**Kick-off: 24/40 glass inlet adapter with a stopcock on its side arm**

Chemists need to feed inert gas to a flask, or draw vacuum on it, while the neck above stays free for a condenser, funnel or stopper. We will make about 2,000 a year.

**Fit**
- Standard taper 24/40 joints to ASTM E676 (24 mm at the wide end, 1:10, 40 mm long): male below, female above. Standard joint clips must hold both.
- The straight way stays open whatever the side arm does. A 13 mm rod must pass.
- The side arm takes hose of 8 mm bore.
- At most 175 mm high, 90 mm out from the centre line, and 100 g.

**Duty**
- Vacuum to 1 mbar. Gas up to 0.5 bar, proved at 1 bar.
- At least 8 L/min of nitrogen at 0.05 bar.
- Hose pushed on with up to 30 N. Hose drag of 5 N sideways at the outlet.
- Solvent condensing between flask and stopcock runs back.
- 0 to 60 °C at the stopcock. Must survive a 121 °C autoclave.
- Acetone, ethanol, dichloromethane and common acids must not attack anything they touch. No grease in the stopcock.

**Handling**
- Open to shut in one wrist movement, at no more than 0.25 N m. The setting must show at a glance.
- Gloved fingers need 12 mm between what they turn and the main tube.
- Comes apart by hand for cleaning. The wearing part of the stopcock should be a standard spare size.

**Maker**
We are a laboratory glassworks. Skilled flame work is our scarcest labour, and we have no stamping press.

**Design reasoning**

**1. What the duty asks of the glass and the seal**

Pressure is mild: 1 bar on a 25.4 mm tube with a 2 mm wall gives 0.1 × 12.7 / 2 = 0.6 MPa. Hands and hoses load the glass more, and I keep its tension below 7 MPa. At 0.5 bar a 24 mm joint is pushed apart with 0.05 × 452 = 23 N, so the clips need something to hold. The harder question is a stopcock that seals without grease from 0 to 60 °C.

**2. One fused body, with the stopcock on the arm**

A plain side outlet with a separate stopcock in the hose would save flame work. It adds two hose connections that can leak, and leaves the valve hanging. I fuse the stopcock into the arm, so the straight way has no valve in it. Its narrowest point is the 15.2 mm bore at the cone's tip.

The two joints and the tip bevel take 81 mm of height. The remaining 74.5 mm holds a clip neck, the arm and the blend into the socket, for 155.5 mm overall. The tube wall stays at 2 mm: the pressure asks for no more, and another millimetre on the straight part alone would add about 8 g.

**3. The arm rises at 68° from the tube's axis**

- A horizontal arm would let condensate lie in it. This one slopes 22° towards the tube.
- At 45°, with the plug 43 mm along the arm, the handle would pass within 11 mm of the tube, short of the 12 mm asked. A longer arm would cure that but give the hose more leverage.
- At 68° the gap is 16 mm and the outlet reaches 79 mm from the centre line.

The inner arm is 11 mm outside and 8 mm inside. Hose drag bends it at the tube with 5 N × 70 mm / 94 mm³ = 3.7 MPa. If only the flask holds the adapter, a 30 N hose push bends the 22 mm neck with 28 N × 38.5 mm / 577 mm³ = 1.9 MPa.

The barb has three ridges, 10.2, 9.9 and 9.5 mm across their rounded crests. They stretch the hose by 19 to 28%. Gentle front slopes lead it on and steep backs hold it.

**4. A PTFE plug in a polished glass taper**

A ground glass plug needs grease. A screw-down needle seals dry, but a spindle that moves a millimetre or two doesn't show its setting. A tapered PTFE plug seals dry and shuts in a quarter turn.

I use the ASTM E911 seat for a 2 mm straight bore: 1:5 taper, 11 mm at the hole, 25 mm long. The hole passes 0.7 × 3.14 mm² × 91 m/s = 12 L/min at 0.05 bar. A 1.5 mm hole would pass under 7.

The glass ports are 4 mm, so the hole stays fully open while the plug sits up to 1 mm high or low. Shut, 5.6 mm of seat lies between hole and port.

The plug's taper stops inside the polished seat at both ends, so the seat's ends wear no step in it. Its small end is 1.5 mm short of the barrel's end, which is the take-up for wear.

**5. A rubber sleeve as the spring**

PTFE shrinks far more than glass, and most steeply near 19 °C. From 25 to 0 °C the plug loses 11 × 0.0002 × 25 = 0.055 mm of diameter, and on a 1:5 taper it sinks five times that, about 0.3 mm. A nut bearing straight on the washer would go slack, since the PTFE tail stretches only about 0.02 mm under 40 N.

So a 15 mm sleeve of 8 × 14 mm EPDM tube sits between washer and nut, squeezed by 1.6 mm, or 11%. That is about a turn and a quarter of an M8 thread. With rubber of about 3.6 MPa stiffness I estimate 104 mm² × 3.6 × 1.6 / 15 = 40 N of pull. A 3 mm O-ring would give the same pull at 0.6 mm, but it would lose half of it at 0 °C, and at 60 °C the plug would need 0.2 × 0.85 / 0.6 = 0.28 N m to start, over the 0.25 allowed. With friction at 0.1 the taper turns this into 40 / 0.2 = 200 N on some 750 mm² of seat, or 0.27 MPa. The sleeve seals nothing and stays outside the wetted path.

A flat on the tail drives the washer, which slides on the glass. Sleeve and nut turn with the plug, so turning the handle doesn't unwind the nut.

The tail is 8 mm. If a hard finger turn of 350 N mm all went through its 6.5 mm thread root, that would see 6.5 MPa in shear, about where PTFE yields. An M6 tail would see over 16.

**6. A handle that shows the setting**

Turning a T-shaped head in one piece with the plug would need rod over 40 mm thick. I press a 40.5 mm polypropylene bar through a 13.8 mm head, parallel to the flow hole: along the arm is open, across it is shut. At 0.25 N m, all from one finger 17 mm out, the bar sees about 8 MPa.

**7. Making 2,000 a year**

- **Glass body, borosilicate 3.3:** tooled from tube on the glass lathe, with barrel, arm and barb fused on, then annealed. The seat is ground and polished, and the joints are ground. Run-outs above the cone and below the socket let the wheel pass the taper's end.
- **Plug, PTFE:** PTFE can't be injection moulded, so it is turned from rod. Cross holes and flat are milled.
- **Handle, polypropylene:** injection moulded in a tool parted along its axis, so every section is round.
- **Washer, PTFE:** cut by laser from 3 mm sheet, which needs no press.
- **Nut, polypropylene:** injection moulded on an unscrewing core, with 1° of draft on rim and flutes.
- **Bought:** the sleeve, EPDM tube of 60 Shore A cut to length.

**8. Assembly**

1. Fuse, anneal, grind, polish and wash the glass.
2. Press the handle through the plug's head from the counterbored side until its collar seats.
3. Push the plug into the barrel's wide end.
4. Slide on the washer, flat to flat, then the sleeve.
5. Screw the nut to contact, then a turn and a quarter more.
6. Leak test, slacken the nut and pack.

**9. Check against the brief**

| Target | Verdict |
|---|---|
| 24/40 joints | Met as drawn; gauge after grinding |
| Clips | 22 mm neck above the cone, 31 mm bead on a 27 mm socket; to be tested |
| 13 mm rod | Met, 15.2 mm |
| 175 mm high, 90 mm out | Met, 155.5 and 79 mm |
| 100 g | Met, about 86 g, of which 69 g is glass |
| Vacuum, 0.5 bar, 1 bar proof | Glass stress is low; leakage to be tested |
| 8 L/min | 12 calculated; to be tested |
| Hose push and drag | Glass below 4 MPa in plain bending; the peak where the arm is fused to the tube must still be worked out against the 7 MPa. Push-on force estimated at the full 30 N; to be tested, with smaller ridges if it is more |
| Condensate runs back | Met, 22° slope |
| 0 to 60 °C | To be tested at both ends |
| Autoclave | To be tested, and only with the nut slack or the stopcock apart |
| Chemicals, no grease | Met; only glass and PTFE are wetted |
| One movement, visible setting | Met, 90° |
| 0.25 N m | About 0.14 turning and up to 0.2 to start at 25 °C, and 0.23 to start at 60 °C, estimated; to be tested, above all at 60 °C |
| 12 mm for gloves | Met, 16 mm |
| Apart by hand | Met; the nut comes off in about seven turns |
| Standard spare | Open. The seat is standard and a spare plug brings its own nut and washer, but its tail is probably too short for the sleeve, and on an O-ring it would need about 0.28 N m to start at 60 °C, over the 0.25. We must find a standard plug whose tail takes the sleeve, or ask the buyer to take ours as the spare; either is to be tested |
| Few flame seals, no press | Four seals; no stamped piece |

**Trade-offs and open points**
- At 0 °C about four fifths of the pull is left, roughly 0.22 MPa on the seat against the 0.1 of a vacuum.
- At 60 °C the plug rises 11 × 0.00013 × 35 × 5 = 0.25 mm and squeezes the sleeve harder. In proportion to the squeeze, the torque to start it grows to 0.2 × 1.85 / 1.6 = 0.23 N m, which leaves little in hand below 0.25. If the test shows more, the squeeze must come down.
- At 121 °C a tight plug would try to rise 0.7 mm. The user must slacken the nut first, and also before storage.
- Only the feel of the sleeve limits the nut; a hard turn can strain the tail and bruise the washer's hole. The nut needs a smaller or slipping grip, which isn't in the model yet.
- The stopcock has no stop and opens again every half turn.
- With the handle's collar facing down, only the press fit holds the handle in. PTFE creeps, so the fit is to be tested after autoclaving; if it loosens, the bar needs a snap ridge on the side of the head away from the collar.

design.py (build123d, millimetres) builds the pieces and their assembly, and ends with product, the parts list, where each made piece names the folder of its shop programs. Its other words: bodies: what moves as one, the first standing still; joins: how the copies of a body hold; joints: a tree, each at 0 in the pose drawn; after: joints that move first; holds_by: the pair that keeps a setting, or hand, or load; order: each copy with the way it comes from, and how far; show: about six seconds of the product at work; stands: false if it is held, hung or bolted down; mounted: what a wall, door or bench holds; comes_out: pulls right out; yearly: how many are made in a year; spec: the ratings, loads, sizes and flows of such a product; tolerances: datums, sizes and fits that matter, by piece.

FILE: design.py
"""Straight 24/40 glass inlet adapter with a PTFE stopcock and a hose barb on its side arm."""

from math import cos, radians, sin

from build123d import *


# Cone and socket: standard taper 24/40 (ASTM E676), 1:10 on the diameter
JOINT_D, JOINT_L, JOINT_TAPER = 24, 40, 1 / 10
JOINT_SMALL_D = JOINT_D - JOINT_L * JOINT_TAPER

# Main tube; heights from the cone's tip
HEIGHT, TUBE_D, WALL = 155.5, 25.4, 2
TIP_L, TIP_D, TIP_BORE, TIP_R = 1, 17.8, 15.2, 0.6  # bevelled, the rim fire-polished
NECK_D, NECK_TOP, SWELL_TOP = 22, 49.5, 55.5
SHOULDER_H, RELIEF_H = 1.5, 2  # run-outs above the cone and below the socket
SOCKET_FOOT_D, SOCKET_BLEND = 26, 4  # the socket swells from the tube
SOCKET_D, BEAD_D, BEAD_H, BEAD_R = 27, 31, 5.6, 2.6
LEAD_IN = 0.5  # at the mouths of socket and barrel
CONE_TOP, SOCKET_FOOT = TIP_L + JOINT_L, HEIGHT - JOINT_L

# Side arm; lengths along it from the tube's axis
ARM_Z, ARM_ANGLE, ARM_L, VALVE_AT = 81, 68, 84, 43
INNER_ARM_D, INNER_BORE, OUTER_ARM_D, OUTER_BORE = 11, 8, 9, 5.4
SEAL_R, SEAL_INSIDE_R = 1.5, 0.8  # blends where glass is fused to glass
# Barb for hose of 8 mm bore
RIDGE_DS, RIDGE_PITCH, RIDGE_BACK, BARB_ROOT_D, BARB_TIP_D = (10.4, 10, 9.6), 5, 0.8, 8.4, 8.2
SEAM_W = 1  # the groove where the barb is fused on
BARB_AT = ARM_L - len(RIDGE_DS) * RIDGE_PITCH

# Stopcock: 2 mm straight bore, seat 11 x 25, 1:5 on the diameter (ASTM E911); z from the flow hole toward the tail
FLOW_D, SEAT_D, BARREL_L, SEAT_TAPER = 2, 11, 25, 1 / 5
PORT_D, FUNNEL_FROM, FUNNEL_TO = 4, 7.5, 16  # the arms' bores narrow to ports that leave the plug 1 to sink or rise
FRONT_BEAD_D = 21
REAR_BEAD_D, BARREL_BEAD_R, BARREL_WALL, BARREL_WAIST = 17.5, 1.5, 3, 8.5
BARREL_END = BARREL_L / 2
HEAD_D, HEAD_EDGE = 13.8, 1
HEAD_FRONT, HEAD_BACK, HANDLE_AT = -30, -18, -24
PLUG_NECK_D, PLUG_NECK_R = 11, 1.5
PLUG_WIDE, PLUG_SMALL = -11.5, 11  # the taper ends inside the seat: it wears no step and has 1.5 of take-up
BEDDING = 0.01  # on the diameter: the PTFE yields so much under the nut's pull
TAIL_D, TAIL_PITCH, TAIL_END, TAIL_CHAMFER, THREAD_FROM = 8, 1.25, 38, 0.8, 25  # M8
TAIL_FLAT = 3.1  # from the axis; it drives the washer

# Washer, sleeve and nut draw the plug into its seat
WASHER_D, WASHER_T, KEY_PLAY, KEY_CORNER = 15, 3, 0.1, 0.5
KEY_R, KEY_FLAT = TAIL_D / 2 + KEY_PLAY, TAIL_FLAT + KEY_PLAY
SLEEVE_D, SLEEVE_BORE, SLEEVE_L, SQUEEZE = 14, 8, 15, 1.6  # the rubber sleeve is the spring: 40 N, and 32 N at 0 C, when the plug has sunk
NUT_D, NUT_H, NUT_EDGE, FLUTES, FLUTE_D, FLUTE_DEPTH, DRAFT = 15, 8, 0.5, 8, 4, 0.8, 1
SLEEVE_AT = BARREL_END + WASHER_T
NUT_AT = SLEEVE_AT + SLEEVE_L - SQUEEZE

# Handle; lengths from its middle
HANDLE_L = 40.5
HANDLE_HOLE, HANDLE_PRESS = 6, 0.1
HUB_TOLERANCE = 0.05  # either way: with the collar turned down, only the hub's grip keeps the handle in
COLLAR_D, COLLAR_TO = 6.5, 7.4  # on the upper side only: the handle is pressed in up to it
COLLAR_FROM, COUNTERBORE_D = 6, 6.6  # its flat seat in the head
WAIST_D, WAIST_AT, GRIP_D, GRIP_EDGE = 5.1, 11.5, 5.8, 0.7
GROOVE_D, GROOVE_AT, GROOVE_W, GROOVE_LIP_D = 4.2, 14.9, 1.8, 5.5
OPEN = -64  # degrees, clockwise, until the handle, and the flow hole with it, lies along the arm
SHUT = OPEN + 90

ARM_WAY = Vector(sin(radians(ARM_ANGLE)), 0, cos(radians(ARM_ANGLE)))
ARM = Plane((0, 0, ARM_Z), x_dir=(0, 1, 0), z_dir=ARM_WAY)
VALVE = Plane(ARM.origin + ARM_WAY * VALVE_AT, x_dir=ARM_WAY, z_dir=(0, 1, 0))
PLUG = Plane(VALVE.location * Rot(Z=OPEN))


def seat_r(z):
    """Radius of the barrel's taper."""
    return (SEAT_D - SEAT_TAPER * z) / 2


def plug_r(z):
    return seat_r(z) + BEDDING / 2


# Profiles: (r, z), or (r, z, R) at a rounded corner. CONE and SOCKET are ground, SEAT is ground and polished.
CONE = [(JOINT_SMALL_D / 2, TIP_L), (JOINT_D / 2, CONE_TOP)]
SOCKET = [(JOINT_SMALL_D / 2, SOCKET_FOOT), ((JOINT_D - LEAD_IN * JOINT_TAPER) / 2, HEIGHT - LEAD_IN)]
MOUTH = (JOINT_D / 2 + LEAD_IN, HEIGHT)
SEAT = [(seat_r(z), z) for z in (LEAD_IN - BARREL_END, BARREL_END - LEAD_IN)]
FRONT_MOUTH, REAR_MOUTH = [(seat_r(z) + LEAD_IN, z) for z in (-BARREL_END, BARREL_END)]
TUBE_OUTER = [
    (TIP_D / 2, 0, TIP_R), *CONE,
    (NECK_D / 2, CONE_TOP + SHOULDER_H, 2), (NECK_D / 2, NECK_TOP, 4), (TUBE_D / 2, SWELL_TOP, 20),  # neck for a clip
    (TUBE_D / 2, SOCKET_FOOT - SOCKET_BLEND, 10), (SOCKET_FOOT_D / 2, SOCKET_FOOT, 10), (SOCKET_D / 2, HEIGHT - BEAD_H, 1),
    (BEAD_D / 2, HEIGHT - 0.75 * BEAD_H, BEAD_R), (BEAD_D / 2, HEIGHT, BEAD_R), MOUTH]  # bead
TUBE_INNER = [
    (TIP_D / 2, -1), (TIP_D / 2, 0), (TIP_BORE / 2, 0, TIP_R),  # round the tip's rim
    (NECK_D / 2 - WALL, CONE_TOP), (NECK_D / 2 - WALL, NECK_TOP, 6),
    (TUBE_D / 2 - WALL, SWELL_TOP, 18), (TUBE_D / 2 - WALL, SOCKET_FOOT - RELIEF_H, 2), *SOCKET, MOUTH]
BARB = [corner for n, d in enumerate(RIDGE_DS) for corner in (
    (BARB_ROOT_D / 2, BARB_AT + n * RIDGE_PITCH, 0.4), (d / 2, BARB_AT + n * RIDGE_PITCH + RIDGE_BACK, 0.8))]
ARM_OUTER = [
    (INNER_ARM_D / 2, TUBE_D / 4), (INNER_ARM_D / 2, VALVE_AT - 1), (OUTER_ARM_D / 2, VALVE_AT + 1),
    (OUTER_ARM_D / 2, BARB_AT - SEAM_W, 1), *BARB, (BARB_TIP_D / 2, ARM_L, 0.9), (OUTER_BORE / 2, ARM_L)]
ARM_INNER = [
    (INNER_BORE / 2, TUBE_D / 4), (INNER_BORE / 2, VALVE_AT - FUNNEL_TO, 10), (PORT_D / 2, VALVE_AT - FUNNEL_FROM, 3),
    (PORT_D / 2, VALVE_AT + FUNNEL_FROM, 3), (OUTER_BORE / 2, VALVE_AT + FUNNEL_TO, 10), (OUTER_BORE / 2, ARM_L)]
BARREL_OUTER = [
    FRONT_MOUTH, (FRONT_BEAD_D / 2, -BARREL_END, BARREL_BEAD_R), (FRONT_BEAD_D / 2, 2 * BARREL_BEAD_R - BARREL_END, BARREL_BEAD_R),
    *[(seat_r(z) + BARREL_WALL, z, 1) for z in (-BARREL_WAIST, BARREL_WAIST)],
    (REAR_BEAD_D / 2, BARREL_END - 2 * BARREL_BEAD_R, BARREL_BEAD_R), (REAR_BEAD_D / 2, BARREL_END, BARREL_BEAD_R), REAR_MOUTH]
BARREL_INNER = [FRONT_MOUTH, *SEAT, REAR_MOUTH]
PLUG_PROFILE = [
    (HEAD_D / 2, HEAD_FRONT, HEAD_EDGE), (HEAD_D / 2, HEAD_BACK), (PLUG_NECK_D / 2, (HEAD_BACK + PLUG_WIDE) / 2, PLUG_NECK_R),
    *[(plug_r(z), z) for z in (PLUG_WIDE, PLUG_SMALL)],
    (TAIL_D / 2, PLUG_SMALL), (TAIL_D / 2, TAIL_END - TAIL_CHAMFER), (TAIL_D / 2 - TAIL_CHAMFER, TAIL_END)]


def half_section(profile, plane=Plane.XY):
    """The face between a profile and the z axis of a plane."""
    corners = [(0, profile[0][1]), *profile, (0, profile[-1][1])]
    with BuildSketch(Plane(plane.origin, x_dir=plane.x_dir, z_dir=-plane.y_dir)) as section:
        Polygon(*[corner[:2] for corner in corners], align=None)
        for r, z, *rounding in profile:
            if rounding:
                fillet(section.vertices().sort_by_distance((r, z))[0], *rounding)
    return section.sketch


def make_glass_body():
    with BuildPart() as body:
        revolve(half_section(TUBE_OUTER), Axis.Z)
        # side arm and barrel, each blended where it is fused on
        for profile, plane in ((ARM_OUTER, ARM), (BARREL_OUTER, VALVE)):
            revolve(half_section(profile, plane), Axis(plane.origin, plane.z_dir))
            fillet(body.edges(Select.NEW), SEAL_R)
        # main bore, gas passage and the plug's seat
        revolve(half_section(TUBE_INNER), Axis.Z, mode=Mode.SUBTRACT)
        revolve(half_section(ARM_INNER, ARM), Axis(ARM.origin, ARM.z_dir), mode=Mode.SUBTRACT)
        fillet(body.edges(Select.NEW).filter_by_position(Axis.X, 0, TUBE_D / 2), SEAL_INSIDE_R)
        revolve(half_section(BARREL_INNER, VALVE), Axis(VALVE.origin, VALVE.z_dir), mode=Mode.SUBTRACT)
    return body.part


def make_plug():
    with BuildPart() as plug:
        revolve(half_section(PLUG_PROFILE), Axis.Z)
        with BuildSketch(Plane.YZ):  # flow hole and handle hole, parallel
            Circle(FLOW_D / 2)
            with Locations((0, HANDLE_AT)):
                Circle(HANDLE_HOLE / 2)
        extrude(amount=HEAD_D, both=True, mode=Mode.SUBTRACT)
        with BuildSketch(Plane.YZ.offset(COLLAR_FROM)):
            with Locations((0, HANDLE_AT)):
                Circle(COUNTERBORE_D / 2)
        extrude(amount=HEAD_D, mode=Mode.SUBTRACT)
        with Locations((TAIL_FLAT, 0, PLUG_SMALL)):
            Box(TAIL_D, TAIL_D, TAIL_END, align=(Align.MIN, Align.CENTER, Align.MIN), mode=Mode.SUBTRACT)
    return plug.part


def make_handle():
    hub_r = (HANDLE_HOLE + HANDLE_PRESS) / 2
    flare, collar = (-HEAD_D / 2, hub_r), (COLLAR_TO, COLLAR_D / 2)
    lip, groove, end = (GROOVE_AT - GROOVE_W / 2, GROOVE_LIP_D / 2), (GROOVE_AT, GROOVE_D / 2), (HANDLE_L / 2, GRIP_D / 2)
    with BuildPart() as handle:
        with BuildSketch() as section:
            with BuildLine():
                Polyline(lip, groove, (GROOVE_AT + GROOVE_W / 2, GRIP_D / 2), end, (HANDLE_L / 2, 0), (0, 0))
                mirror(about=Plane.YZ)
                # the lower wing passes freely through the head, and its flare leads the hub in
                ThreePointArc((-lip[0], lip[1]), (-WAIST_AT, WAIST_D / 2), flare)
                Polyline(flare, (COLLAR_FROM, hub_r), (COLLAR_FROM, COLLAR_D / 2), collar)
                ThreePointArc(collar, (WAIST_AT, WAIST_D / 2), lip)
            make_face()
            for (x, r), radius in ((groove, GRIP_EDGE / 2), (end, GRIP_EDGE)):
                fillet([section.vertices().sort_by_distance((side * x, r))[0] for side in (1, -1)], radius)
        revolve(axis=Axis.X)
    return handle.part


def make_washer():
    with BuildPart() as washer:
        with BuildSketch():
            Circle(WASHER_D / 2)
        extrude(amount=WASHER_T)
        with BuildSketch() as hole:  # D-shaped, keyed to the tail
            Circle(KEY_R)
            split(bisect_by=Plane.YZ.offset(KEY_FLAT), keep=Keep.BOTTOM)
            fillet(hole.vertices().group_by(Axis.X)[-1], KEY_CORNER)
        extrude(amount=WASHER_T, mode=Mode.SUBTRACT)
    return washer.part


def make_sleeve():
    with BuildPart() as sleeve:
        with BuildSketch():
            Circle(SLEEVE_D / 2)
            Circle(SLEEVE_BORE / 2, mode=Mode.SUBTRACT)
        extrude(amount=SLEEVE_L - SQUEEZE)
    return sleeve.part


def make_nut():
    with BuildPart() as nut:
        with BuildSketch():
            Circle(NUT_D / 2)
            with PolarLocations((NUT_D + FLUTE_D) / 2 - FLUTE_DEPTH, FLUTES, start_angle=180 / FLUTES):
                Circle(FLUTE_D / 2, mode=Mode.SUBTRACT)
        extrude(amount=NUT_H, taper=DRAFT)
        chamfer(nut.edges().group_by(Axis.Z)[-1], NUT_EDGE)
        Hole(TAIL_D / 2)
        chamfer(nut.edges(Select.NEW).filter_by(GeomType.CIRCLE), NUT_EDGE)  # the thread starts from either end
    return nut.part


if __name__ == "__main__":
    assembly = Compound(children=[
        Location() * make_glass_body(),  # Glass body-1
        PLUG.location * make_plug(),  # Plug-1
        PLUG.location * Pos(Z=HANDLE_AT) * make_handle(),  # Handle-1
        PLUG.location * Pos(Z=BARREL_END) * make_washer(),  # Washer-1
        PLUG.location * Pos(Z=SLEEVE_AT) * make_sleeve(),  # Sleeve-1
        PLUG.location * Pos(Z=NUT_AT) * make_nut(),  # Nut-1
    ])

FRONT, BACK = [0, -1, 0], [0, 1, 0]
NUT_OFF = round(360 * (TAIL_END - NUT_AT) / TAIL_PITCH)
NUT_FREE = round(360 * SQUEEZE / TAIL_PITCH)
SLEEVE_OFF, PLUG_OUT = TAIL_END - SLEEVE_AT, TAIL_END + BARREL_END
NUT_THREAD = {"male": False, "d": TAIL_D, "pitch": TAIL_PITCH, "from": [0, 0, 0], "to": [0, 0, NUT_H]}
TAIL_THREAD = {"male": True, "d": TAIL_D, "pitch": TAIL_PITCH, "from": [0, 0, THREAD_FROM], "to": [0, 0, TAIL_END]}
HANDLE_TIP = PLUG.from_local_coords((HANDLE_L / 2 - 3, 0, HANDLE_AT))
NUT_RIM = PLUG.from_local_coords((NUT_D / 2, 0, NUT_AT + NUT_H / 2))
SLEEVE_SIDE = PLUG.from_local_coords((SLEEVE_D / 2, 0, (SLEEVE_AT + NUT_AT) / 2))
HEAD_SIDE = PLUG.from_local_coords((0, HEAD_D / 2, HANDLE_AT))
BARB_MOUTH = ARM.from_local_coords((0, 0, ARM_L - 2))
ARM_SIDE = ARM.from_local_coords((OUTER_ARM_D / 2, 0, BARB_AT - 5))
TUBE_SIDE = [0, -TUBE_D / 2, ARM_Z]
RUBBING = [["Plug-1", "Glass body-1"], ["Washer-1", "Glass body-1"]]
THREAD_DRAG = [["Nut-1", "Sleeve-1"], ["Nut-1", "Plug-1"]]
SEATING = [[0, 0], [JOINT_L - 1, 0.5], [JOINT_L, 8]]

product = {
    "name": "24/40 inlet adapter with PTFE stopcock side arm",
    "yearly": 2000,
    "pieces": {
        # cone and socket are matt where they are ground; the piece has one finish
        "Glass body": {"folder": "glass_body", "material": "borosilicate glass 3.3", "finish": "clear"},
        "Plug": {"folder": "plug", "material": "PTFE", "finish": "white plastic", "threads": [TAIL_THREAD]},
        "Handle": {"folder": "handle", "material": "PP", "finish": "#c4161c plastic"},
        "Washer": {"folder": "washer", "material": "PTFE", "finish": "white plastic"},
        # drawn at its fitted length, squeezed 11%; it then bulges by some 0.5 on the diameter
        "Sleeve": {"bought": f"TUBE {SLEEVE_BORE}x{SLEEVE_D}x{SLEEVE_L} 60 Shore A", "material": "rubber EPDM"},
        "Nut": {"folder": "nut", "material": "PP", "finish": "#c4161c plastic", "threads": [NUT_THREAD]},
    },
    "bodies": {"glass": ["Glass body-1"], "plug": ["Plug-1", "Handle-1"], "washer": ["Washer-1"], "sleeve": ["Sleeve-1"], "nut": ["Nut-1"]},
    "joins": [["Handle-1", "Plug-1", "press"]],
    "tolerances": {"Handle": {"features": [{"at": [0, (HANDLE_HOLE + HANDLE_PRESS) / 2, 0], "size": [-HUB_TOLERANCE, HUB_TOLERANCE]}]}},
    "joints": [
        # plug and keyed washer turn as one, all round, without a stop
        {"name": "stopcock", "type": "hinge", "on": "glass", "moves": "washer", "at": VALVE.origin, "axis": FRONT,
         "holds_by": ["Plug-1", "Glass body-1"]},
        # the plug slides out through the washer, which is then left loose in the hand that holds the barrel
        {"name": "draw", "type": "slide", "on": "washer", "moves": "plug", "at": VALVE.origin, "axis": FRONT,
         "range": [0, PLUG_OUT], "comes_out": True, "after": {"nut": NUT_OFF, "sleeve": SLEEVE_OFF}},
        {"name": "sleeve", "type": "slide", "on": "plug", "moves": "sleeve", "at": VALVE.origin, "axis": BACK,
         "range": [0, SLEEVE_OFF], "comes_out": True, "after": {"nut": NUT_OFF}},
        {"name": "nut", "type": "screw", "on": "plug", "moves": "nut", "at": VALVE.origin, "axis": BACK,
         "pitch": TAIL_PITCH, "range": [0, NUT_OFF], "comes_out": True, "holds_by": ["Nut-1", "Sleeve-1"]},
    ],
    "order": [
        {"put": ["Glass body-1"]},
        {"group": "plug with handle", "steps": [{"put": ["Plug-1"]}, {"put": ["Handle-1"], "from": PLUG.x_dir, "travel": 30}]},
        {"put": ["@plug with handle"], "from": FRONT, "travel": PLUG_OUT + 2},
        {"put": ["Washer-1"], "from": BACK, "travel": 36},
        {"put": ["Sleeve-1"], "from": BACK, "travel": 33},
        {"put": ["Nut-1"], "from": BACK, "travel": 20},
    ],
    "show": [
        {"move": {"stopcock": OPEN}, "seconds": 1.5},
        {"move": {"stopcock": SHUT}, "seconds": 1.5},
        {"move": {"stopcock": OPEN}, "seconds": 1.5},
        {"move": {"stopcock": SHUT - 180}, "seconds": 1.5},
    ],
    "stands": False,
    "mounted": ["Glass body-1"],  # not fixed to anything: its cone sits in a clamped flask
    "spec": {
        "size": [None, None, HEIGHT],
        "mates": [["Glass body-1", "NS 24/40 cone"], ["Glass body-1", "NS 24/40 socket"]],
        "wetted": ["Glass body-1", "Plug-1"],
        "meets": ["water", "ethanol", "acetone", "dichloromethane", "acid", "autoclave"],
        "range_c": [0, 121],  # above 60 C only with the nut slack or the plug out
        "bar": 1,  # glass and stopcock bear it either way; in use, gas is fed at up to 0.5 bar, with both joints clipped
        "loads": [
            {"on": "Handle-1", "newtons": 12, "way": PLUG.y_dir, "at": HANDLE_TIP},  # 0.2 N m
            {"in": "Glass body-1", "bar": -1},  # vacuum
            {"in": "Glass body-1", "bar": 1},  # proof pressure, twice that of use
            {"on": "Glass body-1", "newtons": 30, "way": -ARM_WAY, "at": BARB_MOUTH},  # a hose is pushed on
        ],
        "flows": [
            {"of": "air", "bar": -1, "in": [0, 0, 2], "out": BARB_MOUTH,
             "open": {"stopcock": OPEN}, "shut": {"stopcock": SHUT}, "bore": FLOW_D},
            {"of": "nitrogen", "bar": 1, "in": BARB_MOUTH, "out": [0, 0, 2],
             "open": {"stopcock": OPEN}, "shut": {"stopcock": SHUT}, "bore": FLOW_D},
            {"of": "solvent", "bar": 0, "in": [0, 0, HEIGHT - 2], "out": [0, 0, 2], "bore": 15},
        ],
        "acts": [
            {"act": "nut on", "joint": "nut", "from": NUT_OFF, "to": 0, "grip": "Nut-1", "at": NUT_RIM, "hold": "Handle-1",
             "by": THREAD_DRAG, "curve": [[NUT_OFF, 3], [NUT_FREE, 3], [NUT_FREE / 2, 45], [0, 125]], "source": "worked"},
            {"act": "hose on barb", "mate": "hose of 8 mm bore", "grip": "Glass body-1", "at": ARM_SIDE,
             "by": ["hose stretched over the ridges"], "curve": [[0, 0], [5, 15], [10, 24], [15, 30]], "source": "worked"},
            {"act": "ground joint, cone into flask", "mate": "NS 24/40 socket", "grip": "Glass body-1", "at": TUBE_SIDE,
             "by": ["grease"], "curve": SEATING, "source": "usual values"},
            {"act": "ground joint, stopper into socket", "mate": "NS 24/40 cone", "grip": "Glass body-1", "at": TUBE_SIDE,
             "by": ["grease"], "curve": SEATING, "source": "usual values"},
            {"act": "stopcock open", "joint": "stopcock", "from": SHUT, "to": OPEN, "grip": "Handle-1", "at": HANDLE_TIP,
             "hold": "Glass body-1", "by": RUBBING, "curve": [[SHUT, 0], [SHUT - 3, 11], [SHUT - 10, 8], [OPEN, 8]], "source": "worked"},
            {"act": "stopcock shut", "joint": "stopcock", "from": OPEN, "to": SHUT, "grip": "Handle-1", "at": HANDLE_TIP,
             "hold": "Glass body-1", "by": RUBBING, "curve": [[OPEN, 0], [OPEN + 3, 11], [OPEN + 10, 8], [SHUT, 8]], "source": "worked"},
            {"act": "ground joint, twisted apart", "mate": "NS 24/40 socket", "grip": "Glass body-1", "at": TUBE_SIDE,
             "by": ["grease"], "curve": [[0, 20], [1, 2], [JOINT_L, 0.8]], "source": "usual values"},
            {"act": "nut off", "joint": "nut", "from": 0, "to": NUT_OFF, "grip": "Nut-1", "at": NUT_RIM, "hold": "Handle-1",
             "by": THREAD_DRAG, "curve": [[0, 110], [NUT_FREE / 2, 40], [NUT_FREE, 3], [NUT_OFF, 3]], "source": "worked"},
            {"act": "sleeve off", "joint": "sleeve", "from": 0, "to": SLEEVE_OFF, "grip": "Sleeve-1", "at": SLEEVE_SIDE, "hold": "Handle-1",
             "by": [["Sleeve-1", "Plug-1"]], "curve": [[0, 4], [SLEEVE_OFF - SLEEVE_L, 4], [SLEEVE_OFF, 0]], "source": "worked"},
            {"act": "plug out", "joint": "draw", "from": 0, "to": PLUG_OUT, "grip": "Plug-1", "at": HEAD_SIDE, "hold": "Glass body-1",
             "by": [["Plug-1", "Glass body-1"]], "curve": [[0, 0.05], [PLUG_OUT, 0.05]], "source": "worked"},  # the 1:5 taper frees itself
        ],
    },
}
